Subject: 48 V rectifier module for our new telecom power shelf

Hello,

We build power shelves for telecom sites and need a plug-in rectifier module. It turns single-phase mains into isolated -48 V DC for the radio equipment and its battery. Five modules stand side by side in one 19-inch shelf and share the load. We expect to take 50,000 modules a year.

Each module must give at least 2.5 kW, adjustable from 44 to 56 V, from 200 to 240 V mains with a 10% tolerance either way. Efficiency at full load must be 90% or better. It runs day and night in dry indoor air of up to 40 °C. Cooling air has to enter from the aisle and leave at the rear, no more than 20 K warmer.

The shelf is 3U high (133.35 mm) with a clear opening of 450 mm for the five modules. We can give you 320 mm of depth, including whatever engages at the rear. Please keep a module under 4 kg. The shelf is not tooled yet, so its bays and connectors will follow your interface drawing.

Technicians swap modules with the shelf live, one-handed and without tools. Releasing a module should take no more than 20 N, and whatever they grip must stand a 100 N pull or push. A module that looks shut must be locked in, and one held upside down must not reach the connectors. Parts that wear out should be replaceable on the bench without opening the high-voltage compartment. We need status lamps at the front and a CAN link to the site controller.

The module must meet IEC 62368-1 for safety and EN 55032 class B for emissions.

We assume you have the usual works for power electronics: board assembly, machining, sheet metal, moulding, casting, winding, finishing, and suppliers for the rest.

Regards,
Shelf product manager

## Design

## What the shelf and the mains ask for

Five modules in 450 mm leave 90 mm each. I take 85.3 mm, so the row is 426.5 mm wide, and 132 mm of the 3U height.

I rate the module at 2900 W, or 60 A at 48 V. At 92% efficiency it draws 2900 / 0.92 / 180 = 17.5 A at the lowest mains voltage and loses about 250 W. The highest mains, 264 V, peaks at 373 V, so a boosted bus of 400 V stays above it.

Carrying away 250 W at a 15 K rise takes 250 / (1.13 × 1005 × 0.015) = 15 l/s of air. The 20 K limit would need 11 l/s.

The mechanical cases are 100 N on the grip, outward and inward, and the inward push with the module not fully home.

## Fitting 2900 W behind a 90 mm front

| Choice | Taken | Alternative | Why the alternative loses |
|---|---|---|---|
| Power boards | Two, 218 × 112 mm, on opposite walls | One on a wall | Even at 320 mm depth it would be about 251 × 112 mm: 281 cm² against 488 |
| Fan size | One 80 × 38 mm | One 60 mm | At equal speed flow falls with the cube of diameter: 38 l/s free becomes 16, with almost nothing left for resistance |
| Fan place | Front | Rear | Only 53 mm of height is free above the edge connectors |
| Retention | Handle that works a latch | Captive thumb screws | A module can look home with its screws loose |

The boards' component faces are 70 mm apart. Two of the heat sinks are 44 mm high and overlap across that gap, so they stand one above the other rather than face to face.

From the front come the bezel and fan, a steel panel, the boards from 50 to 268 mm, and a vented rear panel at 272 mm. The guide pins end at 287 mm. The mains board's tongue ends at 284 mm and the output board's at 282 mm. The pins therefore enter first, and earth makes before the output.

## From mains to 48 V

A bridge feeds two boost legs. Each choke is rated 10 A and carries about 8.8 A. Two 560 µF, 450 V capacitors hold the bus. A supply miswired to 415 V peaks at 587 V and could burst them, so a relay between the mains filter and the bridge stays open while the mains monitor reads overvoltage. The monitor's supply branches off ahead of the relay. A resonant full bridge drives a 15:2 transformer, and 400 × 2 / 15 = 53 V lies inside the battery's range. An ORing switch keeps the battery from feeding a faulty module.

Thirteen power semiconductors sit on three sinks. The input and converter sinks are tied to the 400 V bus's minus and are live, so they stay inside the closed case, with insulating film between boards and walls. The output sink's sensor lead passes near the live input sink. It is bedded in silicone, but if that failed, a plain lead could turn the 48 V side live. It therefore runs in a silicone sleeve with a 0.5 mm wall, as reinforced insulation.

The output diodes lose 4 × 13 = 52 W on a sink only 78 mm long. It gets twelve fins 21 mm long, where the other two sinks have nine of 15 mm. A folded film roofs the mains filter and turns the air into those fins.

## A handle that should not shut on an unlocked module

A push on the shut handle trips a push-push catch, and a spring tips the handle out to 30°. There its tail meets the latch. Handle and latch turn on the same axis, so each further degree lifts the latch by one degree. The tooth stands 3 mm deep in the shelf, 21 mm behind the axis, and is clear after about 8°. The handle goes on to 50°.

If the module is not home, the tooth rides on the shelf's floor and the latch's horn stands in the way of a pin in the handle. Unless the handle twists, the catch cannot engage and the handle springs out again.

A 100 N push at the handle's top edge, 24.3 mm above the axis, then puts 2430 / 20.9 = 116 N on the tooth. The latch's arm, 1.2 × 6.8 mm, sees about 190 MPa. DC01 may yield anywhere from 140 to 280 MPa, so a soft batch would bend. The latch is therefore made of HC340LA, which yields at 340 MPa or more, 340 / 190 = 1.8 times the stress. It is still to be proof-tested.

A 100 N pull at 50° puts about 1.4 N·m on three moulded stops. At a lever of 11 mm that is 130 N between them, two on the left and one on the right.

An off-centre boss under the floor runs in a groove of the bay. On an inverted module it meets the bay's mouth with at most 20 mm of the case inside.

## Pieces at 50,000 a year

| Pieces | Material | Process | What it asks of the shape |
|---|---|---|---|
| Bezel, handle | PC-ABS V0 | Injection moulding with slides | 0.5 to 1° draft, cored thick places |
| Light guide | Clear PC | Injection moulding | Draft, flange at the back |
| Chassis, cover, fan and vent panels | Galvanised DX51D, 1 mm | Progressive die | One bend radius, reliefs, drawn collars for threads |
| Latch | HC340LA, 1.2 mm, zinc plated | Progressive die | Flat profile with one bent tab |
| Device clips | Stainless 301, 0.6 mm | Progressive die | Wide radii, overbend |
| Heat sinks | Aluminium 6063-T6 | Extrude, saw, drill, tap | One constant section |
| Liners, air guide | PC V0 film | Steel-rule die; air guide folded hot | Plain outlines |
| Thermal pads; model label | Silicone; PET | Steel-rule die | Plain outlines |
| Badge | Aluminium 5052 | Blank, anodise | Plain disc |
| Springs | Stainless 304 and 301 | Coiling | Room for the coils |
| Boards | FR4; power boards 2 mm | Etch, assemble, solder | Spacing round mains nets and earthed screws |

A 1 mm sheet holds only two turns of M3. A drawn collar makes the thread 2.1 mm long, just over four turns.

Fan, catch, pins, standoffs, screws, semiconductors, capacitors, relay and wound parts are bought.

## Closing the case before the fan goes on

1. Clip the devices to their sinks, screw the sinks to the boards, add the large parts and solder.
2. Line the chassis, fit the input board, connect earth and glue on the air guide.
3. Build the converter board onto the cover.
4. Fit both end panels, plug in the 400 V link and the front lead, and close the cover.
5. Screw the fan on from the front, then fit the finished bezel with its handle and latch.

The fan wears out first. It comes off after four bezel screws, two plugs and its own four screws. Loops in the leads let the bezel come forward to reach the plugs. A live heat sink stands 16.5 mm behind the fan panel, within a finger's reach through an open 76 mm hole. The panel therefore has a grille of 5 mm square holes there, punched in the same sheet, which stays when the fan comes off.

## Verdict against the email

- **Size:** met, 85.3 × 132 × 287 mm with the handle shut, and 304 mm deep with it open, within 90 × 133.35 × 320 mm.
- **Mass under 4 kg:** about 3.5 kg estimated; to be weighed.
- **2.5 kW, 44 to 56 V, mains range:** designed for 2900 W; to be tested.
- **Efficiency 90%:** 92% expected. Listed losses of semiconductors and wound parts come to 187 W of the 250 W; to be tested.
- **Air rise 20 K, 40 °C inlet:** designed for 15 K. The output heat sink is estimated at 40 + 15 + 33 = 88 °C; to be tested.
- **One-handed live swap, 20 N release:** no tool is needed. The catch takes 6 N and the handle spring adds under 1 N. Lifting the latch against its spring then takes a pull of under 10 N. The connectors' withdrawal force and their making and breaking under power are to be tested.
- **100 N on the grip:** the latch's arm sees 190 MPa and yields at 340 MPa or more; to be tested there and at the single right-hand stop. The stop pin also presses 2430 / 8.5 = 286 N into the handle's ribs, whose strength is still to be worked out.
- **Shut means locked:** not shown yet. By the same sum the latch's arm holds against a 100 N push; to be tested. But the horn blocks the handle 58 mm to the right of the catch, so a push at the left corner could twist it until the catch engages. That twist must be worked out; if it is too large, the catch moves beside the horn or the handle is stiffened.
- **Not inserted upside down:** met, if the bay follows our drawing, which is still to be issued and must leave less than the boss's 2 mm above the case.
- **Wearing parts replaceable:** partly met. The fan comes off with the case still screwed together, and the fan panel's grille keeps fingers out. The module must still be unplugged and discharged first. The grille's drag on the air is to be tested. The electrolytic capacitors also age, and changing them means opening the case. Would you accept that as a repair at our works?
- **Lamps and CAN:** three lamps are provided. The CAN link is missed so far and is not in the model. It is still to be worked out on the control card and tested with the control software, which is separate work.
- **IEC 62368-1:** to be tested. Grille slots are 4 mm, the fan panel's holes and the rear vents 5 mm.
- **EN 55032 class B:** to be tested. The filter is worked out only for the boost stage's ripple; the resonant converter's noise must follow before release.
- **Day and night, shared load:** open. The life of fan and capacitors is to be calculated, and current sharing designed on the control card and tried with five modules.
- **50,000 a year:** the processes suit the number, but cycle times and tool life are needed to show that it is reached.

A risk I do not accept:

- A supply miswired to 415 V can still burst the 450 V capacitors if the relay or its monitor fails to hold it off. The relay, the monitor with its supply and the filter are to be tested at 415 V before release.

Trade-offs I accept:

- The power boards are tested on their control supply only, so the mains and 48 V paths are first proved in the finished module.
- The output sink's fins are nearly eight times as long as their gap and need a careful extrusion die.

design.py (build123d, millimetres) builds the pieces and their assembly, and ends with product, the parts list, where each made piece names the folder of its shop programs. Its other words: bodies: what moves as one, the first standing still; joins: how the copies of a body hold; joints: a tree, each at 0 in the pose drawn; holds_by: the pair that keeps a setting, or hand, or load; stops: copies that meet at the end of a range; followers: pushed along until they touch; springs: their two ends; cables: drawn only; order: each copy with the way it comes from, and how far; show: about six seconds of the product at work; stands: false if it is held, hung or bolted down; mounted: what a wall, door or bench holds; part_of: the larger machine; yearly: how many are made in a year; spec: the ratings, loads, sizes and flows of such a product; turn: leaves its place by turning; tools: tool points with their payload. Part 1 of 2:

FILE: design.py
"""48 V, 2900 W plug-in rectifier module."""
from math import acos, atan2, cos, degrees, hypot, radians, sin, tan

from build123d import *

WIDTH, HEIGHT, DEPTH = 85.3, 132, 287

# Bezel
BEZEL_D, WALL, FACE, DRAFT = 20, 2, 2.5, 1                    # depth and walls
FACE_W, BEVEL = 78, 2
GRILLE_W, GRILLE_H, GRILLE_D, GRILLE_R, LIP = 71.2, 82, 4, 4, 1.2
BARS, BAR_W, BAR_PITCH = 11, 2, 6.1
HUB_Z, HUB_D, HUB_BLEND, CROSSBAR_ROOT, CROSSBAR_TIP = 86.5, 31, 7, 6.6, 2.8
BADGE_D, BADGE_T = 21, 0.8
WINDOW_W, WINDOW_H, WINDOW_Z, GUIDE_W = 47, 5.8, 38.1, 51
RECESS_H, RECESS_D, BLOCK_W, BLOCK_H = 28.7, 8.5, 51.4, 16
RECESS_BACK, SILL, PLAY = RECESS_D + WALL, 2.4, 0.3

# Lamps and their board
LED_X, LED_Y, LED_SCREW_Z, LED_PEG_X = (-16, 0, 16), 13, 24.2, 15
LED_BOARD_W, LED_BOARD_Z, LED_PLUGS = 40, (19, 43), {"front": (-6.4, 31.5), "fan": (12.3, 31.5)}
LED_HOLES = [(-LED_PEG_X, 2.2), (0, 2.5), (LED_PEG_X, 2.2)]

# Handle, drawn shut; its angles count from there
PIVOT, PIN_D, PIN_L, PIN_X = (4, 4), 2, 20, 32.3
PIN_HOLE, HANDLE_EYE, LATCH_EYE = 1.98, 2.2, 2.15
AJAR, PULLED, PUSHED = 30, 50, -3.8
HANDLE_W, HANDLE_H, HANDLE_T, LEG_X, GRIP_Z = 76.6, 28.3, 3, 26.3, 17.3
LABEL_W, LABEL_H, LABEL_R, LABEL_T, LABEL_Z, LABEL_SEAT = 32, 5.4, 1.5, 0.25, 21.5, 0.3
STRIKER_X, STRIKER_Z, NECK_W, BARB_W, BARB_Y, STRIKER_Y = -25.6, 24.8, 3.8, 5.2, 7.8, 10
RIB, RIB_Y, GRIP_T, LEG_WALL = 2.7, 7.5, 3.2, 1.5
TAIL = [(RIB_Y, 9), (19, 6), (19, 3.4), (RIB_Y, 2.7)]
HOOK_W, HOOK_Y, HOOK_Z, SCOOP, SCOOP_R = 40, 4.4, 26.4, (15, 11.7, 23), 8
CATCH_W, CATCH_H, CATCH_L, CATCH_T, CATCH_Y = 9, 5, 16, 0.5, 7
JAW_X, JAW_L, JAW_H = BARB_W / 2 + 0.05, 13, 3.2
JAW_PIVOT = (JAW_X + CATCH_T / 2, CATCH_Y + JAW_L + 0.4)

# Latch and springs
LATCH_X, LATCH_T, LATCH_BEND, TAB_Y, TAB_L = 31.9, 1.2, 1, (15, 18.5), 4.5
TOOTH_Y, TOOTH_DEPTH, TOOTH_HOOK, HEEL_Y = 25, 3, 0.4, 14     # hooked, so that a pull cannot cam the tooth out
HORN_Y, HORN_Z, STOP_PIN = 6.2, 14.5, (PIVOT[0], 12.5)
CHEEK_T, CHEEK_GAP, CHEEK_END, CHEEK_Z = 1.7, 1.4, 27, (4.7, 9.3)
SPRING_Y, SPRING_Z, SPRING_D, WIRE, PRONG_L = 22.5, 10, 4.5, 0.5, 4.5
POCKET_L, POCKET_LIP = 5, 2
SPRING_L = RECESS_H - SPRING_Z
COIL_R, COILS, COIL_PITCH, COIL_LEG = 1.6, 5, 0.6, 11

# Case
CASE_W, CASE_H, CASE_Z, CASE_END, SHEET, BEND_R = 84, 126, 66.5, 272, 1, 1
INNER_H, PANEL_W, FLANGE = CASE_H - 2 * SHEET - 0.2, 80, 13
WEB_W, WEB_H = CASE_W - 2 * SHEET - 0.4, 118
TONGUE_W, TONGUE_Y, NOTCH_W, NOTCH_END = 42, 10, 3, 34
LIP_Y, RELIEF = (61, CASE_END - FLANGE - 2), 1.5
COLLAR_H, HEAD_D, CLEAR_D, STANDOFF_HOLE = 1.1, 4.7, 3.3, 4.2
SHOULDER_D, SHOULDER_L, WAFER_D, WAFER_H = 5, 1.5, 7.5, 0.8
FAN, FAN_T, FAN_Y, FAN_HOLES, FAN_OPENING, FAN_BORE, FAN_SCREW = 80, 38, 6.5, 71.5, 76, 4.3, 4
FAN_SCREW_L = 42                                              # its tip passes the panel's collar and stays clear of the boards
PANEL_Y = FAN_Y + FAN_T
BUSH_X, BUSH_Z, BUSH_D, BUSH_BORE = 18, 30, 16, 12
VENT, VENT_PITCH, VENT_COUNT, CARD_NOTCH_X = 5, 6.2, (12, 18), 30
GUIDE_PIN_D, GUIDE_PINS = 5, [(side * 4 * VENT_PITCH, 3 * VENT_PITCH) for side in (-1, 1)]
KEY_SPOT, KEY_D, KEY_H = (250, 32), 4, 2
BEZEL_SCREWS = [(x, 14.2) for x in (-16, 16)]                 # x, y, on top and underneath
PANEL_SCREW_X, PANEL_SCREW_IN, COVER_SCREW_Y = (-25, 25), 7.5, (70, 160, 248)
CASE_SCREWS = [(x, y) for y in (PANEL_Y + PANEL_SCREW_IN, CASE_END - PANEL_SCREW_IN) for x in PANEL_SCREW_X]
CASE_SCREWS += [(CASE_W / 2 - PANEL_SCREW_IN, y) for y in COVER_SCREW_Y]
LINER_T, LINER_L, LINER_H, LINER_HOLE = 0.4, 223, 118, 8

# Power boards face each other, one on the chassis and one on the cover; u runs to the rear, v across from the middle
PCB, POWER_PCB, STANDOFF, BOARD_U, BOARD_H = 1.6, 2, 5, (50, 268), 112
MOUNTS = {"Input board": [(u, v) for u in (55, 179, 263) for v in (-51, 51)],
          "Converter board": [(u, v) for u in (55, 175, 263) for v in (-51, 51)] + [(175, -26), (175, 20), (240, -1)]}     # three at the transformer
TONGUE_V = {"Input board": (-44, 0), "Converter board": (-9, BOARD_H / 2)}
TONGUE_END = {"Input board": DEPTH - 3, "Converter board": DEPTH - 5}         # earth makes before the output
EARTH_STUD, EARTH_D, EARTH_NOTCH, EARTH_WIRE_HOLE = (236, -51), 4, (228, 255, -44), 2.7
WASHER_T, TERMINAL_T, TERMINAL_L, TERMINAL_H = 0.5, 0.8, 9, 6.5
CARD_AT, CARD_W, CARD_H, CARD_PINS, CARD_PITCH, CARD_PIN_Y = (212, 51), 64, 30, 22, 2.54, 4.5
DUCT_U, DUCT_L, DUCT_W, DUCT_H, DUCT_T, DUCT_R, DUCT_WALL, DUCT_WINDOW = 182.5, 52, 121, 20, 0.5, 1, 18.5, (14, 10)

# Heat sinks and what they carry
SINK_L, SINK_H, SPINE, BRIDGE_ROOM = 78, 44, 6, 32
FOOT_Y, FOOT_STEP, FOOT_H = 2.5, 3.5, 9                       # the foot is set back: 3.7 of creepage to the devices' pads
FINS, FIN_T, FIN_L, FIN_PITCH = 9, 1.4, 15, 4.8
COMB, OUTPUT_COMB = (SINK_H, FINS, FIN_T, FIN_L, FIN_PITCH), (47, 12, 1, 21, 3.7)
SINKS = [("Input board", 101, 32, 0), ("Converter board", 107, 0, 180), ("Converter board", 219, -32, 180)]
SINK_FEET, INPUT_SINK_FEET, FOOT_DEPTH = (-34, 34), (-34, 34 + BRIDGE_ROOM), 7
DEVICE_PITCH, DEVICE_W, DEVICE_T, DEVICE_Z, LEAD_Y = 19, 16, 5, (4, 25), 2.4     # TO-247
DEVICE_X = [DEVICE_PITCH * (k - 1.5) for k in range(4)]
FIN_GAPS = [SINK_H - (FIN_T + FIN_PITCH) / 2 - k * FIN_PITCH for k in range(FINS - 1)]     # tapped holes open between fins
BRIDGE_X, BRIDGE_T, BRIDGE_Z = 55, 4.6, FIN_GAPS[6]
PAD_T, PAD_L, PAD_H, PAD_R, PAD_Z = 0.25, 77, 26, 1, 15
CLIP_T, CLIP_R, CLIP_TOP, CLIP_FOOT, CLIP_RAMP, CLIP_OUT, CLIP_IN, FINGER_W = 0.6, 3.6, SINK_H, 9, 7.2, 45, 15, 16
CLIP_W, CLIP_BACK = 3 * DEVICE_PITCH + FINGER_W, CLIP_FOOT - 0.5
CLIP_SCREWS = [(x, FIN_GAPS[0]) for x in (-DEVICE_PITCH, DEVICE_PITCH)]
LUG_T, LUG_L = 0.5, 13

# Large bought parts on the boards: the diameter and the places of their leads, in the order of their pins
TO247 = (1.2, [(x, 0) for x in (-5.45, 0, 5.45)])
LEADS = {
    "MOSFET": TO247, "Boost diode": TO247, "Output diode": TO247,
    "Bridge rectifier": (1.2, [(x, 0) for x in (-12.5, -2.5, 5, 12.5)]),
    "Filter choke": (1.6, [(10, 7), (-10, 7), (10, -7), (-10, -7)]),
    "Boost choke": (1.6, [(-14, 0), (14, 0)]),
    "Bulk capacitor": (1.6, [(0, 5), (0, -5)]),
    "Mains relay": (2, [(-12, -10), (-12, 10), (12, -10), (12, 10)]),
    "Series inductor": (1.6, [(-10, 10), (10, 10)]),
    "Transformer": (3, [(-21, 12), (-21, -2), (1, -21), (7, 21), (20, -21)]),
    "Output choke": (3.5, [(-8, 0), (8, 0)]),
    "Output capacitor": (0.8, [(0, -3.75), (0, 3.75)]),
    "Card header": (0.7, [(CARD_PITCH * (k - (CARD_PINS - 1) / 2), 0) for k in range(CARD_PINS)]),
}
LEAD_PLAY, LEAD_L = 0.3, POWER_PCB + 1.5


def on_sink(k, x, y):
    """The u, v and angle of a place that is given in the frame of heat sink k."""
    _, u, v, angle = SINKS[k]
    return u + x * cos(radians(angle)), v + y * cos(radians(angle)), angle


def device_row(k, refs, kinds):
    return {ref: (kind, *on_sink(k, x, -PAD_T - LEAD_Y)) for ref, kind, x in zip(refs.split(), kinds, DEVICE_X)}


PARTS = {                                                     # reference: piece, u, v, angle
    "Input board": {
        **device_row(0, "Q1 D2 Q2 D3", ["MOSFET", "Boost diode"] * 2),
        "D1": ("Bridge rectifier", *on_sink(0, BRIDGE_X, -LEAD_Y)),
        "L1": ("Filter choke", 201, -20, 0), "L2": ("Filter choke", 201, 26, -90),
        "L3": ("Boost choke", 84, -21, 0), "L4": ("Boost choke", 84, -44, 0),
        "C1": ("Bulk capacitor", 124.5, -35, 0), "C2": ("Bulk capacitor", 160.5, -35, 0),
        "K1": ("Mains relay", 161, 2, 0)},
    "Converter board": {
        **device_row(1, "Q1 Q2 Q3 Q4", ["MOSFET"] * 4), **device_row(2, "D1 D2 D3 D4", ["Output diode"] * 4),
        "L1": ("Series inductor", 167, -3, 0), "T1": ("Transformer", 209, 6, 0), "L2": ("Output choke", 245, 18.5, -90),
        "C1": ("Output capacitor", 252, 43, 0), "J4": ("Card header", *CARD_AT, 0)},
}
PLUGS = {"Input board": {"link": (57, 12), "sink": (76, 19.5), "earth": (264, -40)},     # u, v
         "Converter board": {"link": (57, -29), "sink": (69, 13), "output sink": (168, -41), "front": (66, 40)}}

ON_BASE = (Align.CENTER, Align.CENTER, Align.MIN)
HANGING = (Align.CENTER, Align.CENTER, Align.MAX)
ALONG_Y = (Align.CENTER, Align.MIN, Align.CENTER)
SLOPE = tan(radians(DRAFT))


def facing(y):
    """The sketch plane (x, z) at depth y."""
    return Plane.XZ.offset(-y)


def turned(point, angle):
    """A point (y, z) turned about the pivot; a positive angle opens the handle."""
    return tuple((Vector(point) - Vector(PIVOT)).rotate(Axis.Z, angle) + Vector(PIVOT))[:2]


def symmetric(*half):
    """The corners of an outline, from those of its right half."""
    return [*half, *[(-x, y) for x, y in reversed(half)]]


def drafted(x, width, z0, z1, y0, y1, draft=DRAFT):
    """A block about x that has its sizes at y0 and narrows by the draft toward y1."""
    with BuildPart() as block:
        with BuildSketch(facing(y0)):
            with Locations((x, (z0 + z1) / 2)):
                Rectangle(width, z1 - z0)
        extrude(amount=y0 - y1, taper=draft)
    return block.part


# ---------------------------------------------------------------- front
TAIL_X = [side * x for side in (-1, 1) for x in (LEG_X + RIB / 2, HANDLE_W / 2 - RIB / 2)]
TAB_Z = turned(TAIL[1], AJAR)[1]
LATCH_MID = LATCH_X + LATCH_T / 2
BEZEL_HEADS = [Pos(x, y, CASE_Z) * Rot(turn, 0, 0) * Pos(0, 0, CASE_H / 2 + SHOULDER_L) for turn in (0, 180) for x, y in BEZEL_SCREWS]


def bezel_room():
    """The hollow behind the bezel's face."""
    with BuildPart() as room:
        add(drafted(0, WIDTH - 2 * WALL, WALL, HEIGHT - WALL, BEZEL_D, FACE))
        with BuildPart(mode=Mode.SUBTRACT):                   # walls of the handle recess, cored behind the middle block
            add(drafted(0, WIDTH, 0, RECESS_H + WALL, 0, RECESS_BACK))
            add(drafted(0, BLOCK_W - 2 * WALL, 0, BLOCK_H - WALL, RECESS_BACK, FACE), mode=Mode.SUBTRACT)
    return room.part


def grille_hub():
    """The ring, blended into the tapered crossbar."""
    reach = GRILLE_W / 2 + LIP + 0.6
    with BuildPart() as hub:
        with BuildSketch(facing(GRILLE_D)) as outline:
            with Locations((0, HUB_Z)):
                Polygon((-reach, -CROSSBAR_TIP / 2), (0, -CROSSBAR_ROOT / 2), (reach, -CROSSBAR_TIP / 2),
                        (reach, CROSSBAR_TIP / 2), (0, CROSSBAR_ROOT / 2), (-reach, CROSSBAR_TIP / 2), align=None)
                Circle(HUB_D / 2)
            fillet([v for v in outline.vertices() if abs(v.X) < HUB_D and abs(v.Y - HUB_Z) > 1], HUB_BLEND)
        extrude(amount=GRILLE_D, taper=DRAFT)
        fillet([e for e in hub.faces().sort_by(Axis.Y)[0].edges() if abs(e.center().X) < GRILLE_W / 2], 0.6)
    return hub.part


def grille():
    """What stands in the grille's opening: bars, crossbar and ring, with the badge's seat."""
    with BuildPart() as bars:
        with BuildSketch(Plane.XY.offset(HUB_Z)) as section:
            with Locations((0, GRILLE_D)), GridLocations(BAR_PITCH, 0, BARS, 1):
                Trapezoid(BAR_W + 0.1, GRILLE_D - 0.3, 90 - DRAFT, rotation=180, align=(Align.CENTER, Align.MIN))
            fillet(section.vertices().group_by(Axis.Y)[0], 0.8)
        extrude(amount=GRILLE_H / 2 + LIP + 0.3, both=True)
        add(grille_hub())
        with Locations(facing(0) * Pos(0, HUB_Z)):
            Cylinder(BADGE_D / 2 + 0.5, BADGE_T, align=HANGING, mode=Mode.SUBTRACT)
        with Locations(facing(GRILLE_D) * Pos(0, HUB_Z)):
            Cylinder(HUB_D / 2 - WALL, 1.2, align=ON_BASE, mode=Mode.SUBTRACT)
    return bars.part


def pocket_window(length):
    # The room for the side core that forms the lip behind the latch spring
    with BuildPart() as window:
        with Locations((LATCH_MID - 1, SPRING_Y, RECESS_H)):
            Box(length, POCKET_L, POCKET_LIP + 0.2, align=(Align.MIN, Align.CENTER, Align.MAX))
    return window.part


def bezel_fittings():
    # The latch's cheeks, its spring's pocket, the pins' stops, the LED board's bosses and the seats of the chassis tongues
    pocket_end, roof = SPRING_Y + POCKET_L / 2 + 1.5, RECESS_H - (SPRING_Y - RECESS_BACK) * SLOPE
    with BuildPart() as fittings:
        for side in (-1, 1):
            cheek = LATCH_MID + side * (CHEEK_GAP + CHEEK_T) / 2
            add(drafted(cheek, CHEEK_T, *CHEEK_Z, RECESS_BACK, CHEEK_END, DRAFT / 2))
            add(drafted(cheek, CHEEK_T, 1, CHEEK_Z[1], RECESS_BACK, BEZEL_D - 1, DRAFT / 2))
            add(drafted(side * (PIN_X - PIN_L / 2 - 0.75), 1.5, 1, PIVOT[1] + PIN_D, FACE, PIVOT[0] + PIN_D))
        add(drafted(LATCH_MID, SPRING_D + 3.6, roof, roof + 1.7, RECESS_BACK, pocket_end))
        for dx, end in ((-SPRING_D / 2 - 0.9, pocket_end), (0, SPRING_Y - POCKET_L / 2), (SPRING_D / 2 + 0.9, pocket_end)):
            add(drafted(LATCH_MID + dx, 1.5, roof - 4, roof + 1, RECESS_BACK, end))
        add(drafted(LATCH_MID, 1.5, roof - POCKET_LIP, roof + 1, RECESS_BACK, pocket_end))
        add(pocket_window(SPRING_D + 1), mode=Mode.SUBTRACT)
        with BuildSketch(facing(RECESS_BACK)):
            for x, boss in ((-LED_PEG_X, 3.2), (0, 4.6), (LED_PEG_X, 3.2)):
                with Locations((x, LED_SCREW_Z)):
                    Circle(boss / 2)
        extrude(amount=RECESS_BACK - LED_Y, taper=DRAFT)
        with Locations(facing(LED_Y)), Locations((-LED_PEG_X, LED_SCREW_Z), (LED_PEG_X, LED_SCREW_Z)):
            Cylinder(1, PCB + 0.5, align=HANGING)
        for x, _ in BEZEL_SCREWS:
            for z0, z1 in ((1, CASE_Z - CASE_H / 2), (CASE_Z + CASE_H / 2, HEIGHT - 1)):
                add(drafted(x, 9.5, z0 - 0.2, z1 + 0.2, FACE, TONGUE_Y))
                with Locations((x, TONGUE_Y, z0)):
                    Box(9, BEZEL_D - TONGUE_Y - 1.5, z1 - z0, align=(Align.CENTER, Align.MIN, Align.MIN))
    return fittings.part


def screw_seat(height):
    """The room for a shoulder screw, about the underside of its head."""
    with BuildPart() as seat:
        Cylinder(WAFER_D / 2 + 0.15, height, align=ON_BASE)
        Cylinder(SHOULDER_D / 2 + 0.1, SHOULDER_L + 1, align=HANGING)
    return seat.part


def make_bezel():
    window_top = WINDOW_Z + WINDOW_H / 2
    with BuildPart() as bezel:
        with BuildSketch(facing(BEZEL_D)):
            RectangleRounded(WIDTH, HEIGHT, 1.2, align=(Align.CENTER, Align.MIN))
        extrude(amount=BEZEL_D, taper=DRAFT)
        with BuildSketch():                                   # side bevels
            Polygon((FACE_W / 2, 0), (WIDTH / 2, 0), (WIDTH / 2, BEVEL), align=None)
            mirror(about=Plane.YZ)
        extrude(amount=HEIGHT, mode=Mode.SUBTRACT)
        add(bezel_room(), mode=Mode.SUBTRACT)

        # Light window, under the groove that ends the grille panel
        add(drafted(0, WINDOW_W, window_top - WINDOW_H, window_top, FACE, 0), mode=Mode.SUBTRACT)
        with BuildSketch(Plane.YZ):
            Polygon((0, window_top - 0.1), (0.6, window_top), (0, window_top + 1.4), align=None)
        extrude(amount=FACE_W / 2, both=True, mode=Mode.SUBTRACT)

        # Handle recess round the middle block, with its openings
        with BuildPart(mode=Mode.SUBTRACT):
            add(drafted(0, FACE_W - 0.2, -1, RECESS_H, 0, RECESS_D))
            add(drafted(0, BLOCK_W, -2, BLOCK_H, RECESS_D, 0), mode=Mode.SUBTRACT)
        with BuildSketch(facing(RECESS_D)):
            with Locations((STRIKER_X, STRIKER_Z)):
                Rectangle(CATCH_W + 0.1, CATCH_H + 0.1)
            for x, width, top in ((LATCH_MID, LATCH_T + 2 * PLAY, HORN_Z + 1.4), (TAIL_X[3], RIB + PLAY, 18)):     # the latch, and the tail that lifts it
                with Locations((x, SILL)):
                    Rectangle(width, top - SILL, align=(Align.CENTER, Align.MIN))
        extrude(amount=-WALL, mode=Mode.SUBTRACT)
        with BuildSketch(*[Plane.YZ.offset(x) for x in TAIL_X[:3]]):     # the other tails stop on the sloping tops of their slots
            root, tip = turned(TAIL[0], PULLED), turned(TAIL[1], PULLED)
            Polygon((root[0], SILL), (tip[0], SILL), tip, root, align=None)
            with Locations((RECESS_D, 0)):
                Rectangle(WALL, RECESS_H, align=Align.MIN, mode=Mode.INTERSECT)
        extrude(amount=(RIB + PLAY) / 2, both=True, mode=Mode.SUBTRACT)
        with Locations(*[(x, *PIVOT) for x in (-PIN_X, PIN_X)]):
            Cylinder(PIN_HOLE / 2, PIN_L + 1, rotation=(0, 90, 0), mode=Mode.SUBTRACT)

        # Screw holes; the tip of the LED board's screw shows in the recess
        add(bezel_fittings())
        with Locations(facing(LED_Y) * Pos(0, LED_SCREW_Z)):
            Hole(0.85, LED_Y - RECESS_D)
        with Locations(*BEZEL_HEADS):
            add(screw_seat(2), mode=Mode.SUBTRACT)

        # Grille: collar, opening with its lip, bars
        add(drafted(0, GRILLE_W + 2 * WALL, HUB_Z - GRILLE_H / 2 - WALL, HEIGHT - 1, FACE, GRILLE_D))
        for y, wider in ((0, LIP), (LIP, 0), (GRILLE_D, -GRILLE_D * SLOPE)):
            with BuildSketch(facing(y)):
                with Locations((0, HUB_Z)):
                    RectangleRounded(GRILLE_W + 2 * wider, GRILLE_H + 2 * wider, GRILLE_R + wider)
        loft(ruled=True, mode=Mode.SUBTRACT)
        add(grille())
    return bezel.part


def make_badge():
    with BuildPart() as badge:
        Cylinder(BADGE_D / 2, BADGE_T, align=ON_BASE)
    return badge.part

def make_light_guide():
    # A lens with narrower ends fills the window; behind it a flange, a pipe to each LED and two feet that the LED board presses on
    flange = FACE + 1.5
    with BuildPart() as guide:
        for width, half in ((WINDOW_W - 5, WINDOW_H / 2 - 0.25), (WINDOW_W - 0.5, WINDOW_H / 2 - 1.1)):
            add(drafted(0, width, -half, half, FACE, 0.3))
        add(drafted(0, GUIDE_W, -WINDOW_H / 2 - 1.2, WINDOW_H / 2 + 1.2, FACE, flange))
        for x in LED_X:
            add(drafted(x, 4, -1.8, 1.8, flange, LED_Y - 1.6))
        for x in (-4.8, 4.8):
            add(drafted(x, 2, -1.8, 1.8, flange, LED_Y))
    return guide.part


def make_led_board():
    with BuildPart() as board:
        with BuildSketch():
            with Locations((0, LED_BOARD_Z[0])):
                Rectangle(LED_BOARD_W, LED_BOARD_Z[1] - LED_BOARD_Z[0], align=(Align.CENTER, Align.MIN))
            for x, d in LED_HOLES:
                with Locations((x, LED_SCREW_Z)):
                    Circle(d / 2, mode=Mode.SUBTRACT)
        extrude(amount=PCB)
    return board.part


LEG_W = HANDLE_W / 2 - LEG_X
LEG_MID = LEG_X + LEG_W / 2

def handle_leg():
    # Behind the right leg's face two ribs run on as tails
    with BuildPart() as leg:
        with BuildSketch(Plane.YZ.offset(LEG_X)):
            with Locations(PIVOT):
                Circle(PIVOT[0])
            Polygon(PIVOT, *reversed(TAIL), (RIB_Y, GRIP_Z + 1), (PIVOT[0], GRIP_Z + 1), align=None)
        extrude(amount=LEG_W)
        add(drafted(LEG_MID, LEG_W, -1, HANDLE_H, PIVOT[0], BEZEL_D), mode=Mode.INTERSECT)
    return leg.part


def handle_pocket():
    """The room between the ribs of the right leg, for the latch's eye or the spring's coil."""
    with BuildPart() as pocket:
        with BuildSketch(Plane.YZ.offset(LEG_X)):
            with Locations(PIVOT):
                Circle(PIVOT[0] - LEG_WALL)
            Polygon((LEG_WALL, PIVOT[1]), PIVOT, (PIVOT[0], -1), (BEZEL_D, -1), (BEZEL_D, GRIP_Z), (LEG_WALL, GRIP_Z - 0.5), align=None)
        extrude(amount=LEG_W)
        add(drafted(LEG_MID, LEG_W - 2 * RIB + 0.6, -2, HANDLE_H, BEZEL_D, 1), mode=Mode.INTERSECT)
    return pocket.part


def make_handle():
    with BuildPart() as handle:
        with BuildSketch(facing(PIVOT[0])) as face:
            Rectangle(HANDLE_W, HANDLE_H + 1, align=(Align.CENTER, Align.MIN))
            Rectangle(2 * LEG_X, GRIP_Z, align=(Align.CENTER, Align.MIN), mode=Mode.SUBTRACT)
        extrude(amount=PIVOT[0], taper=DRAFT)
        with BuildSketch(Plane.YZ) as side:                   # round feet, and a thin lip above the grip rib
            Polygon((0, 0), (PIVOT[0], 0), (PIVOT[0], GRIP_Z + GRIP_T), (HANDLE_T + 0.2, GRIP_Z + GRIP_T + 0.8), (HANDLE_T, HANDLE_H),
                    (0, HANDLE_H - 0.1), align=None)
            fillet(side.vertices().sort_by_distance((0, 0))[0], PIVOT[0] - 0.1)
            fillet(side.vertices().sort_by_distance((0, HANDLE_H))[0], 0.5)
        extrude(amount=HANDLE_W, both=True, mode=Mode.INTERSECT)
        add(drafted(0, HANDLE_W, GRIP_Z, GRIP_Z + GRIP_T, PIVOT[0], RIB_Y))
        with Locations(SCOOP, (-SCOOP[0], *SCOOP[1:])):       # two fingertips lie in the rib, behind a hooked lip
            Sphere(SCOOP_R, rotation=(0, 0, 90), mode=Mode.SUBTRACT)
        with BuildSketch(Plane.YZ):
            Polygon((HANDLE_T - 0.1, HOOK_Z - 0.1), (HOOK_Y, HOOK_Z), (HOOK_Y, HOOK_Z + 0.5), (HANDLE_T - 0.1, HANDLE_H - 0.2), align=None)
        extrude(amount=HOOK_W / 2, both=True)
        add(drafted(LEG_MID + 0.1, LEG_W - 0.6, GRIP_Z + 1, HANDLE_H - 0.05, HANDLE_T - 0.1, HANDLE_T + 0.7))     # thumb pad
        for piece, mode in ((handle_leg(), Mode.ADD), (handle_pocket(), Mode.SUBTRACT)):
            add(piece, mode=mode)
            mirror(piece, about=Plane.YZ, mode=mode)
        with BuildSketch(Plane.XY.offset(STRIKER_Z)):         # arrow-headed striker
            with Locations((STRIKER_X, 0)):
                Polygon(symmetric((NECK_W / 2, HANDLE_T - 1), (NECK_W / 2, BARB_Y), (BARB_W / 2, BARB_Y), (BARB_W / 2, BARB_Y + 0.4),
                                  (1.3, STRIKER_Y)), align=None)
        extrude(amount=1, both=True)
        with BuildSketch(facing(0)):
            with Locations((0, LABEL_Z)):
                RectangleRounded(LABEL_W + 2 * PLAY, LABEL_H + 2 * PLAY, LABEL_R + PLAY)
        extrude(amount=-LABEL_SEAT, mode=Mode.SUBTRACT)
        with Locations((-LEG_MID, *PIVOT), (LEG_MID, *PIVOT)):
            Cylinder(HANDLE_EYE / 2, LEG_W + 1, rotation=(0, 90, 0), mode=Mode.SUBTRACT)
        with Locations((LEG_MID, *STOP_PIN)):
            Cylinder(PIN_HOLE / 2, LEG_W + 1, rotation=(0, 90, 0), mode=Mode.SUBTRACT)
    return handle.part


def make_model_label():
    with BuildPart() as label:
        with BuildSketch():
            RectangleRounded(LABEL_W, LABEL_H, LABEL_R)
        extrude(amount=LABEL_T)
    return label.part


def make_catch():
    # Housing of the push-push catch; the heart cam and spring that work its jaws are left out
    with BuildPart() as catch:
        with Locations((0, CATCH_Y, 0)):
            Box(CATCH_W + 2, RECESS_D - CATCH_Y, CATCH_H + 1.4, align=ALONG_Y)
        with BuildSketch():                                   # housing, with a barb each side behind the wall
            Polygon(symmetric((CATCH_W / 2, RECESS_D), (CATCH_W / 2, RECESS_BACK), (CATCH_W / 2 + 0.5, RECESS_BACK),
                              (CATCH_W / 2, RECESS_BACK + 3), (CATCH_W / 2, CATCH_Y + CATCH_L)), align=None)
        extrude(amount=CATCH_H / 2, both=True)
        with Locations((0, CATCH_Y, 0)):
            Box(CATCH_W - 2 * CATCH_T, JAW_L, CATCH_H - 2 * CATCH_T, align=ALONG_Y, mode=Mode.SUBTRACT)
            with Locations(*[(0, 0, side * (JAW_H / 2 + 0.2)) for side in (-1, 1)]):     # slits let the barbs give
                Box(2 * CATCH_W, JAW_L, 0.4, align=ALONG_Y, mode=Mode.SUBTRACT)
        with Locations(*[(side * JAW_PIVOT[0], JAW_PIVOT[1]) for side in (-1, 1)]):
            Cylinder(CATCH_T + 0.04, JAW_H + 0.1, mode=Mode.SUBTRACT)
    return catch.part


def make_catch_jaw():
    """The right jaw: its hook closes behind the striker's barb."""
    with BuildPart() as jaw:
        with BuildSketch():
            Polygon((JAW_X, CATCH_Y), (JAW_X + CATCH_T, CATCH_Y), (JAW_X + CATCH_T, JAW_PIVOT[1]), (JAW_X, JAW_PIVOT[1]),
                    (JAW_X, BARB_Y - 0.05), (NECK_W / 2 + 0.1, BARB_Y - 0.05), (NECK_W / 2 + 0.1, BARB_Y - 0.3), align=None)
            with Locations(JAW_PIVOT):
                Circle(CATCH_T)
        extrude(amount=JAW_H / 2, both=True)
    return jaw.part


def latch_outline(tab_top):
    """The latch's plate in (y, z), with the tab's root drawn up to tab_top."""
    floor, heel = CASE_Z - CASE_H / 2 + PLAY, WALL + (BEZEL_D - HEEL_Y) * SLOPE
    tooth = floor - PLAY - TOOTH_DEPTH
    with BuildSketch() as outline:
        Polygon((PIVOT[0], 3.2), (HEEL_Y - 1, 3.2), (HEEL_Y, heel), (HEEL_Y + 3, heel), (HEEL_Y + 4.5, floor),
                (TOOTH_Y, floor), (TOOTH_Y - TOOTH_HOOK, tooth), (TOOTH_Y + 1.5, tooth), (TOOTH_Y + 7, floor), (TOOTH_Y + 7, 6),
                (SPRING_Y + 4, SPRING_Z), (SPRING_Y + 1.5, SPRING_Z), (SPRING_Y + 1.1, SPRING_Z + PRONG_L),
                (SPRING_Y - 1.1, SPRING_Z + PRONG_L), (SPRING_Y - 1.5, SPRING_Z), (TAB_Y[1], SPRING_Z),
                (TAB_Y[1], tab_top), (TAB_Y[0], tab_top), (TAB_Y[0], SPRING_Z), (HORN_Y + 3.8, SPRING_Z),
                (HORN_Y + 2, HORN_Z), (HORN_Y, HORN_Z), PIVOT, align=None)
        with Locations(PIVOT):
            Circle(2.3)
    return outline.sketch


def make_latch():
    # It turns on the right pivot pin, and the handle's tail lifts it by the bent tab. Its horn stands behind the handle's stop pin:
    # while the tooth rides on the shelf's floor, the handle cannot click shut
    with BuildPart() as latch:
        extrude(latch_outline(TAB_Z - LATCH_BEND), amount=LATCH_T, dir=(0, 0, 1))
        with BuildSketch(Plane.YZ.offset(TAB_Y[0])):
            with Locations((TAB_Z - LATCH_BEND, LATCH_T + LATCH_BEND)):
                Circle(LATCH_BEND + LATCH_T)
                Circle(LATCH_BEND, mode=Mode.SUBTRACT)
                Rectangle(5, 5, align=(Align.MIN, Align.MAX), mode=Mode.INTERSECT)
            with Locations((TAB_Z, LATCH_T + LATCH_BEND)):
                Rectangle(LATCH_T, TAB_L, align=Align.MIN)
        extrude(amount=TAB_Y[1] - TAB_Y[0])
        with Locations(PIVOT):
            Hole(LATCH_EYE / 2)
    return latch.part


def make_latch_spring():
    return ring(SPRING_D - 2 * WIRE, SPRING_D, SPRING_L)


def leg_angle(reach):
    """The angle from a wall's normal at which a spring leg's tip touches that wall, reach from the pivot."""
    return degrees(acos((reach - WIRE / 2) / hypot(COIL_R, COIL_LEG)) + atan2(COIL_R, COIL_LEG))


LEG_ANGLES = leg_angle(RECESS_D - PIVOT[0]), 180 + AJAR - leg_angle(PIVOT[0] - LEG_WALL)
COIL_TURN = 360 * COILS + 180 + LEG_ANGLES[0] - LEG_ANGLES[1]
COIL_L = COIL_PITCH * COIL_TURN / 360
SPRING_LEGS = [Rot(0, 0, angle) * Pos(0, side * COIL_R, z) for angle, side, z in zip(LEG_ANGLES, (-1, 1), (0, COIL_L))]


def make_handle_spring():
    # Torsion spring on the left pin: one leg on the recess wall, one in the handle; its coils are drawn as a ring
    with BuildPart() as spring:
        with Locations((0, 0, -WIRE / 2 - 0.02)):
            Cylinder(COIL_R + WIRE / 2 + 0.02, COIL_L + WIRE + 0.04, align=ON_BASE)
        Hole(COIL_R - WIRE / 2 - 0.02)
        with Locations(*SPRING_LEGS):
            Cylinder(WIRE / 2, COIL_LEG, rotation=(0, 90, 0), align=ON_BASE)
    return spring.part


# ---------------------------------------------------------------- case
def channel(x0, x1, height, leg):
    """A U of case sheet along x, its web on z = 0."""
    with BuildPart() as u:
        with BuildSketch(Plane.YZ.offset(x0)):
            RectangleRounded(height, 2 * leg, BEND_R + SHEET, align=(Align.CENTER, Align.MIN))
            offset(amount=-SHEET, mode=Mode.SUBTRACT)
            Rectangle(height, leg, align=(Align.CENTER, Align.MIN), mode=Mode.INTERSECT)
        extrude(amount=x1 - x0)
    return u.part


def on_flanges(height, spots):
    """Places (x, z) on the outside of both flanges of a channel, pointing outward."""
    return [Pos(x, side * height / 2, z) * Rot(-90 * side, 0, 0) for side in (-1, 1) for x, z in spots]


def on_web(spots):
    """Places (x, y) on the outside of a channel's web, pointing outward."""
    return [Pos(*spot) * Rot(180, 0, 0) for spot in spots]


def with_collars(sheet, places, d=3):
    """The sheet with a drawn and tapped collar behind each place, for screws tightened to 0.4 N m."""
    with BuildPart() as tapped:
        add(sheet)
        with Locations(*places):
            Cylinder((d + SHEET) / 2, SHEET + COLLAR_H, align=HANGING)
            Hole(d / 2, SHEET + COLLAR_H)
    return tapped.part


def collar_threads(places, d=3, pitch=0.5):
    return [{"male": False, "d": d, "pitch": pitch, "from": p.position, "to": (p * Pos(0, 0, -SHEET - COLLAR_H)).position} for p in places]


TONGUE_SPOTS = [(y, x + CASE_W / 2) for x, y in BEZEL_SCREWS]
COUNTERSUNK_SPOTS = [(y, x + CASE_W / 2) for x, y in CASE_SCREWS]
COVER_SPOTS = [(y, PANEL_SCREW_IN) for y in COVER_SCREW_Y]
PANEL_SPOTS = [(x, PANEL_SCREW_IN) for x in PANEL_SCREW_X]
FAN_SPOTS = [(x * FAN_HOLES / 2, HUB_Z - CASE_Z + y * FAN_HOLES / 2) for x in (-1, 1) for y in (-1, 1)]
BUSH_SPOT = (-BUSH_X, BUSH_Z - CASE_Z)


def make_chassis():
    """Left wall, top and floor. Two tongues carry the bezel; the latch's tooth passes a notch in the floor.
    The key under the floor runs in a groove of the bay, and stops an inverted module at the bay's mouth."""
    with BuildPart() as chassis:
        add(channel(BEZEL_D, CASE_END, CASE_H, CASE_W))
        with Locations(*on_flanges(CASE_H, [((TONGUE_Y + BEZEL_D) / 2, CASE_W / 2)])):
            Box(BEZEL_D - TONGUE_Y, TONGUE_W, SHEET, align=HANGING)
        with Locations((BEZEL_D, -CASE_H / 2, CASE_W / 2 + LATCH_MID)):
            Box(NOTCH_END - BEZEL_D, SHEET, NOTCH_W, align=(Align.MIN, Align.MIN, Align.CENTER), mode=Mode.SUBTRACT)
        with Locations(*on_flanges(CASE_H, COUNTERSUNK_SPOTS)):
            CounterSinkHole(CLEAR_D / 2, HEAD_D / 2, SHEET, 90)
        for z, mode in ((0, Mode.ADD), (-SHEET, Mode.SUBTRACT)):
            with Locations(on_flanges(CASE_H, [KEY_SPOT])[0] * Pos(0, 0, z)):
                Cone(KEY_D / 2 + KEY_H, KEY_D / 2, KEY_H, align=ON_BASE, mode=mode)
        for spots, d in ((MOUNTS["Input board"], STANDOFF_HOLE), ([EARTH_STUD], EARTH_D)):
            with Locations((0, 0, SHEET)), Locations(*spots):
                Hole(d / 2, SHEET)
    return with_collars(chassis.part, on_flanges(CASE_H, TONGUE_SPOTS))


COVER_END_H, RELIEF_Y = INNER_H - 0.4, INNER_H / 2 - BEND_R - SHEET - 0.5
COVER_ENDS = (BEZEL_D, LIP_Y[0] - RELIEF), (LIP_Y[1] + RELIEF, CASE_END)


def make_cover():
    """Right wall, with two lips that lie inside the chassis; it carries the converter board."""
    with BuildPart() as cover:
        with BuildSketch():
            for x0, x1 in COVER_ENDS:
                with Locations((x0, 0)):
                    Rectangle(x1 - x0, COVER_END_H, align=(Align.MIN, Align.CENTER))
            with Locations((BEZEL_D, 0)):
                Rectangle(CASE_END - BEZEL_D, 2 * RELIEF_Y, align=(Align.MIN, Align.CENTER))
        extrude(amount=SHEET)
        add(channel(*LIP_Y, INNER_H, FLANGE))
        with Locations(*MOUNTS["Converter board"]):
            Hole(STANDOFF_HOLE / 2)
    return with_collars(cover.part, on_flanges(INNER_H, COVER_SPOTS))


def end_panel():
    """A channel whose web reaches from wall to wall."""
    with BuildPart() as panel:
        add(channel(-PANEL_W / 2, PANEL_W / 2, INNER_H, FLANGE))
        Box(WEB_W, WEB_H, SHEET, align=ON_BASE)
    return with_collars(panel.part, on_flanges(INNER_H, PANEL_SPOTS))


FAN_VENTS = [(x, y + HUB_Z - CASE_Z) for x, y, _ in (spot.position for spot in GridLocations(VENT_PITCH, VENT_PITCH, VENT_COUNT[0], VENT_COUNT[0]))
             if hypot(x, y) < FAN_OPENING / 2]


def make_fan_panel():
    """Carries the fan (80 mm standard, holes on a 71.5 square), which is screwed on from the front, and keeps its air from circling back.
    Its grille keeps fingers from the live heat sinks while the fan is off."""
    with BuildPart() as panel:
        add(with_collars(end_panel(), on_web(FAN_SPOTS), FAN_SCREW))
        with Locations(BUSH_SPOT):
            Hole(BUSH_D / 2, SHEET)
        with BuildSketch():
            with Locations(*FAN_VENTS):
                Rectangle(VENT, VENT)
        extrude(amount=SHEET, mode=Mode.SUBTRACT)
    return panel.part


CARD_NOTCHES = [(side, *sorted((-side * (v0 - 2), -side * (v1 + 2)))) for side, (v0, v1) in zip((-1, 1), TONGUE_V.values())]
VENTS = [(x, y) for x, y, _ in (spot.position for spot in GridLocations(VENT_PITCH, VENT_PITCH, *VENT_COUNT))
         if not any(side * x > CARD_NOTCH_X - VENT / 2 - SHEET and y0 - VENT < y < y1 + VENT for side, y0, y1 in CARD_NOTCHES)
         and all(hypot(x - px, y - py) > VENT_PITCH for px, py in GUIDE_PINS)]


def make_vent_panel():
    """Rear grid, with a notch for each board's edge connector and a collar for each guide pin."""
    with BuildPart() as panel:
        add(with_collars(end_panel(), on_web(GUIDE_PINS)))
        with BuildSketch():
            for side, y0, y1 in CARD_NOTCHES:
                with Locations((side * CASE_W / 2, (y0 + y1) / 2)):
                    RectangleRounded(CASE_W - 2 * CARD_NOTCH_X, y1 - y0, 1)
            with Locations(*VENTS):
                Rectangle(VENT, VENT)
        extrude(amount=SHEET, mode=Mode.SUBTRACT)
    return panel.part


def earth_notch(name, edge):
    """The corners of the notch round the earth stud, in an outline whose edge lies at v = edge."""
    u0, u1, v = EARTH_NOTCH
    return [(u0, edge), (u0, v), (u1, v), (u1, edge)] if name == "Input board" else []


def liner_outline(name):
    u0, u1, v = (sum(BOARD_U) - LINER_L) / 2, (sum(BOARD_U) + LINER_L) / 2, LINER_H / 2
    return [(u0, -v), *earth_notch(name, -v), (u1, -v), (u1, v), (u0, v)]


def liner(name):
    """Self-adhesive insulating film between a board and its wall."""
    with BuildPart() as film:
        with BuildSketch():
            Polygon(*liner_outline(name), align=None)
            with Locations(*MOUNTS[name]):
                Circle(LINER_HOLE / 2, mode=Mode.SUBTRACT)
        extrude(amount=LINER_T)
    return film.part


def make_liner():
    return liner("Input board")


def make_cover_liner():
    return liner("Converter board")


DUCT_WINDOWS = [(-PARTS["Input board"][ref][2], DUCT_H / 2) for ref in ("L1", "L2")]


def make_air_guide():
    """A folded film that roofs the mains filter: it insulates the filter from the transformer and the output heat sink,
    and its wall turns the air into that sink's fins. A window feeds each filter choke."""
    with BuildPart() as guide:
        with BuildSketch(Plane.XZ) as section:
            Rectangle(DUCT_L, DUCT_WALL, align=Align.MIN)
            with Locations((DUCT_T, DUCT_T)):
                Rectangle(DUCT_L, DUCT_WALL, align=Align.MIN, mode=Mode.SUBTRACT)
            for corner, r in (((DUCT_T, DUCT_T), DUCT_R), ((0, 0), DUCT_R + DUCT_T)):
                fillet(section.vertices().sort_by_distance(corner)[0], r)
        extrude(amount=DUCT_W / 2, both=True)
        with BuildSketch(Plane.YZ), Locations(*DUCT_WINDOWS):
            RectangleRounded(*DUCT_WINDOW, 1)
        extrude(amount=DUCT_T, mode=Mode.SUBTRACT)
    return guide.part


def make_fan_frame():
    with BuildPart() as frame:
        with BuildSketch(Plane.XY, Plane.XY.offset(FAN_T - 4)):
            RectangleRounded(FAN, FAN, 4)
        extrude(amount=4)
        Cylinder(FAN / 2 - 0.3, FAN_T, align=ON_BASE)
        with GridLocations(FAN_HOLES, FAN_HOLES, 2, 2):       # corner posts
            Cylinder(3.8, FAN_T, align=ON_BASE)
            Hole(FAN_BORE / 2)
        Hole(FAN_OPENING / 2)
        with BuildSketch(Plane.XY.offset(FAN_T - 5)):         # motor and its struts
            Circle(17)
            Rectangle(FAN_OPENING + 1, 3, rotation=45)
            Rectangle(FAN_OPENING + 1, 3, rotation=-45)
        extrude(amount=5)
        with Locations((0, 0, FAN_T - 1)):
            Cylinder(5, 22, align=HANGING)
            Cylinder(1.53, 22, align=HANGING, mode=Mode.SUBTRACT)
    return frame.part


def make_fan_rotor():
    with BuildSketch(Plane.XY.offset(3)) as section:
        Polygon((15.5, -1.2), (FAN_OPENING / 2 - 1, -1.5), (FAN_OPENING / 2 - 1, 1.5), (15.5, 1.2), align=None)
    blade = Solid.extrude_linear_with_rotation(section.face(), (0, 0, 0), (0, 0, 26), 62)
    with BuildPart() as rotor:
        with Locations((0, 0, 1)):
            Cylinder(17, FAN_T - 7, align=ON_BASE)
        with PolarLocations(0, 7):
            add(blade)
        with Locations((0, 0, 4)):
            Cylinder(15, FAN_T, align=ON_BASE, mode=Mode.SUBTRACT)
            Cylinder(1.5, FAN_T - 5.1, align=ON_BASE)
    return rotor.part


def make_grommet():
    """Rubber grommet for the lead that feeds the lamps and the fan."""
    with BuildPart() as grommet:
        with Locations((0, 0, -1.5), (0, 0, SHEET)):
            Cylinder(BUSH_D / 2 + 1.5, 1.5, align=ON_BASE)
        Cylinder(BUSH_D / 2, SHEET, align=ON_BASE)
        Hole(BUSH_BORE / 2)
    return grommet.part


# ---------------------------------------------------------------- power stage
def board_outline(name):
    (u0, u1), (v0, v1), v, end = BOARD_U, TONGUE_V[name], BOARD_H / 2, TONGUE_END[name]
    shoulder = [(u1, v1), (u1, v)] if v1 < v else []
    return [(u0, -v), *earth_notch(name, -v), (u1, -v), (u1, v0), (end, v0), (end, v1), *shoulder, (u0, v)]

def sink_feet(name):
    return [on_sink(k, x, FOOT_Y + SPINE / 2)[:2] for k, sink in enumerate(SINKS) if sink[0] == name for x in (SINK_FEET if k else INPUT_SINK_FEET)]


def power_board(name):
    with BuildPart() as board:
        with BuildSketch() as outline:
            Polygon(*board_outline(name), align=None)
            fillet(outline.vertices(), 1)
            with Locations(*MOUNTS[name], *sink_feet(name)):
                Circle(1.6, mode=Mode.SUBTRACT)
            if "earth" in PLUGS[name]:
                with Locations(PLUGS[name]["earth"]):
                    Circle(EARTH_WIRE_HOLE / 2, mode=Mode.SUBTRACT)
            for kind, u, v, angle in PARTS[name].values():
                with Locations(Location((u, v), angle)), Locations(*LEADS[kind][1]):
                    Circle((LEADS[kind][0] + LEAD_PLAY) / 2, mode=Mode.SUBTRACT)
        extrude(amount=POWER_PCB)
    return board.part


def make_input_board():
    """Fuses, mains filter, mains monitor, mains relay, inrush limiter, bridge and boost stage."""
    return power_board("Input board")


def make_converter_board():
    """Resonant full bridge, transformer, rectifiers, output filter and ORing switch."""
    return power_board("Converter board")

def make_control_card():
    with BuildPart() as card:
        Box(CARD_W, CARD_H, PCB, align=(Align.CENTER, Align.MIN, Align.MIN))
        with Locations((0, CARD_PIN_Y)), Locations(*LEADS["Card header"][1]):
            Hole((LEADS["Card header"][0] + LEAD_PLAY) / 2)
    return card.part


def sink_section(height, fins, fin_t, fin_l, pitch):
    """Corners (y, z) of an extruded comb; the devices lie on y = 0."""
    root, tip = FOOT_Y + SPINE, SPINE + fin_l
    corners = [(0, height), (0, FOOT_STEP), (FOOT_Y, FOOT_STEP), (FOOT_Y, 0), (root, 0)]
    for k in reversed(range(fins)):
        top = height - k * pitch
        below, root = root, SPINE if top > FOOT_H else root
        corners += [(below, top - fin_t), (tip, top - fin_t), (tip, top), (root, top)]
    return corners[:-1]


def sink_holes(feet, face_holes):
    """The mouth, direction and depth of each M3 hole."""
    return [((x, FOOT_Y + SPINE / 2, 0), (0, 0, 1), FOOT_DEPTH) for x in feet] + [((x, 0, z), (0, 1, 0), SPINE) for x, z in face_holes]


def heat_sink(comb, length, holes):
    with BuildPart() as sink:
        with BuildSketch(Plane.YZ.offset(-SINK_L / 2)):
            Polygon(*sink_section(*comb), align=None)
        extrude(amount=length)
        for mouth, way, depth in holes:
            with Locations(Plane(mouth, z_dir=way)):
                Cylinder(1.5, depth, align=ON_BASE, mode=Mode.SUBTRACT)
    return sink.part


INPUT_SINK_HOLES = sink_holes(INPUT_SINK_FEET, CLIP_SCREWS + [(BRIDGE_X, BRIDGE_Z)])
CONVERTER_SINK_HOLES = sink_holes(SINK_FEET, CLIP_SCREWS)


def make_input_heat_sink():
    return heat_sink(COMB, SINK_L + BRIDGE_ROOM, INPUT_SINK_HOLES)


def make_converter_heat_sink():
    return heat_sink(COMB, SINK_L, CONVERTER_SINK_HOLES)


def make_output_heat_sink():
    """Takes the rectifiers' 52 W; its fins reach to within 3 mm of the case's top, which closes their channels."""
    return heat_sink(OUTPUT_COMB, SINK_L, CONVERTER_SINK_HOLES)


def make_thermal_pad():
    """Glass-reinforced filled silicone, 3 W/mK, 4 kV."""
    with BuildPart() as pad:
        with BuildSketch():
            RectangleRounded(PAD_L, PAD_H, PAD_R)
        extrude(amount=PAD_T)
    return pad.part


CLIP_MID_R = CLIP_R + CLIP_T / 2
CLIP_CROWN = CLIP_T / 2 + CLIP_RAMP * sin(radians(CLIP_OUT)) + CLIP_MID_R * (1 - 2 * cos(radians(CLIP_OUT)) + cos(radians(CLIP_IN)))
CLIP_TIP = (CLIP_CROWN - PAD_T - DEVICE_T - CLIP_T / 2 * cos(radians(CLIP_IN))) / sin(radians(CLIP_IN))


def make_device_clip():
    """A foot on the heat sink, and a spring finger for each device."""
    with BuildPart() as clip:
        with BuildSketch(Plane.YZ):
            with BuildLine():
                foot = Line((-CLIP_T / 2, CLIP_TOP), (-CLIP_T / 2, CLIP_TOP - CLIP_FOOT))
                knee = JernArc(foot @ 1, foot % 1, CLIP_MID_R, -CLIP_OUT)
                ramp = Line(knee @ 1, knee @ 1 + (knee % 1) * CLIP_RAMP)
                crown = JernArc(ramp @ 1, ramp % 1, CLIP_MID_R, CLIP_OUT + CLIP_IN)
                Line(crown @ 1, crown @ 1 + (crown % 1) * CLIP_TIP)
            trace(line_width=CLIP_T)
        extrude(amount=CLIP_W / 2, both=True)
        with Locations((0, 0, CLIP_TOP - CLIP_BACK)), GridLocations(DEVICE_PITCH, 0, 3, 1):
            Box(DEVICE_PITCH - FINGER_W, 30, SINK_H, align=HANGING, mode=Mode.SUBTRACT)
        with Locations(facing(0)), Locations(*CLIP_SCREWS):
            Hole(CLEAR_D / 2, CLIP_T)
    return clip.part


def ring_lug(bore, d, t, barrel, length):
    """A flat ring with a barrel along x."""
    with BuildPart() as lug:
        Cylinder(d / 2, t, align=ON_BASE)
        Box(length * 0.6, barrel * 0.7, t, align=(Align.MIN, Align.CENTER, Align.MIN))
        with Locations((length * 0.75, 0, barrel / 2 + 0.1)):
            Cylinder(barrel / 2, length / 2, rotation=(0, 90, 0))
        Hole(bore / 2)
    return lug.part


def with_leads(body, kind, rise=1):
    """A bought part with its leads, which pass through the board under z = 0."""
    d, spots = LEADS[kind]
    with BuildPart() as part:
        add(body)
        with Locations((0, 0, rise)), Locations(*spots):
            Cylinder(d / 2, rise + LEAD_L, align=HANGING)
    return part.part


def make_power_device():
    """TO-247."""
    with BuildPart() as body:
        with Locations((0, LEAD_Y, DEVICE_Z[0])):
            Box(DEVICE_W, DEVICE_T, DEVICE_Z[1] - DEVICE_Z[0], align=(Align.CENTER, Align.MAX, Align.MIN))
        with Locations(*TO247[1]):
            Box(2.2, 1.3, DEVICE_Z[0], align=ON_BASE)
    return with_leads(body.part, "MOSFET")


def make_bridge_rectifier():
    """Its insulated case lies on the heat sink with thermal paste."""
    with BuildPart() as body:
        with Locations((0, LEAD_Y, BRIDGE_Z)):
            Box(30, BRIDGE_T, 20, align=(Align.CENTER, Align.MAX, Align.CENTER))
            Cylinder(1.6, 2 * BRIDGE_T, rotation=(90, 0, 0), mode=Mode.SUBTRACT)
        with Locations(*LEADS["Bridge rectifier"][1]):
            Box(2.2, 1.3, BRIDGE_Z - 10, align=ON_BASE)
    return with_leads(body.part, "Bridge rectifier")


def toroid(kind, d, width, upright=True):
    """A wound ring on a plastic base."""
    with BuildPart() as wound:
        Cylinder(d / 2, width)
        Hole(d / 7)
        fillet(wound.edges().filter_by(GeomType.CIRCLE), d / 6.5)
    with BuildPart() as body:
        Box(d * 0.85, width if upright else d * 0.85, 3, align=ON_BASE)
        with Locations(Pos(0, 0, d / 2 + 2) * Rot(90, 0, 0) if upright else Pos(0, 0, width / 2 + 2)):
            add(wound.part)
    return with_leads(body.part, kind)


def ferrite(kind, length, width, height):
    """A PQ core round its winding, on the bobbin's pin rails."""
    with BuildPart() as body:
        Box(length, width, 4, align=ON_BASE)
        with Locations((0, 0, 4)):
            Box(length * 0.7, width, height - 4, align=ON_BASE)
        with Locations((0, 0, 2 + height / 2)):
            Box(length, width * 0.84, height * 0.65, mode=Mode.SUBTRACT)
            Cylinder(width * 0.4, height * 0.65)
    return with_leads(body.part, kind)


def can(kind, d, height):
    with BuildPart() as body:
        Cylinder(d / 2, height, align=ON_BASE)
        fillet(body.edges().filter_by(GeomType.CIRCLE), 1)
    return with_leads(body.part, kind)


def make_mains_relay():
    """Stays open while the mains monitor reads overvoltage."""
    with BuildPart() as body:
        Box(32, 27, 20, align=ON_BASE)
        fillet(body.edges().filter_by(Axis.Z), 1)
    return with_leads(body.part, "Mains relay")


def make_transformer():
    """A PQ50/50 core pair, 50 x 50 x 32, lies on its side round the winding, on the bobbin's base."""
    core, thickness, winding, window, base = 50, 32, 42, 36, 3
    with BuildPart() as body:
        Box(core, core, base, align=ON_BASE)
        with GridLocations(0, (core + window) / 2, 1, 2):
            Box(core * 0.7, 4, winding / 2, align=ON_BASE)
        with Locations((0, 0, base + winding / 2 - 0.1)):
            Box(core, core, thickness)
            Cylinder(winding / 2, window, rotation=(90, 0, 0))
    return with_leads(body.part, "Transformer")


def make_card_header():
    d, spots = LEADS["Card header"]
    with BuildPart() as body:
        Box(CARD_PINS * CARD_PITCH, CARD_PITCH, CARD_PITCH, align=ON_BASE)
        with Locations((0, -d / 2 - 0.1, CARD_PIN_Y)), Locations(*spots):
            Cylinder(d / 2 - 0.03, CARD_PITCH / 2 + LEAD_L, rotation=(-90, 0, 0), align=ON_BASE)
    return with_leads(body.part, "Card header", CARD_PIN_Y + d / 2 + 0.1)


# ---------------------------------------------------------------- standard parts
def pan_screw(d, length):
    head, height = {2.2: (4.2, 1.8), 3: (5.6, 2.4), 4: (8, 1.5)}[d]     # the M4 has a wafer head
    with BuildPart() as screw:
        Cylinder(head / 2, height, align=ON_BASE)
        fillet(screw.edges().sort_by(Axis.Z)[-1], height / 2)
        Cylinder(d / 2, length, align=HANGING)
        chamfer(screw.edges().sort_by(Axis.Z)[0], d / 8)
        with Locations((0, 0, height)), PolarLocations(0, 2, angular_range=180):
            Box(head / 2, d / 5, height / 2, align=HANGING, mode=Mode.SUBTRACT)
    return screw.part
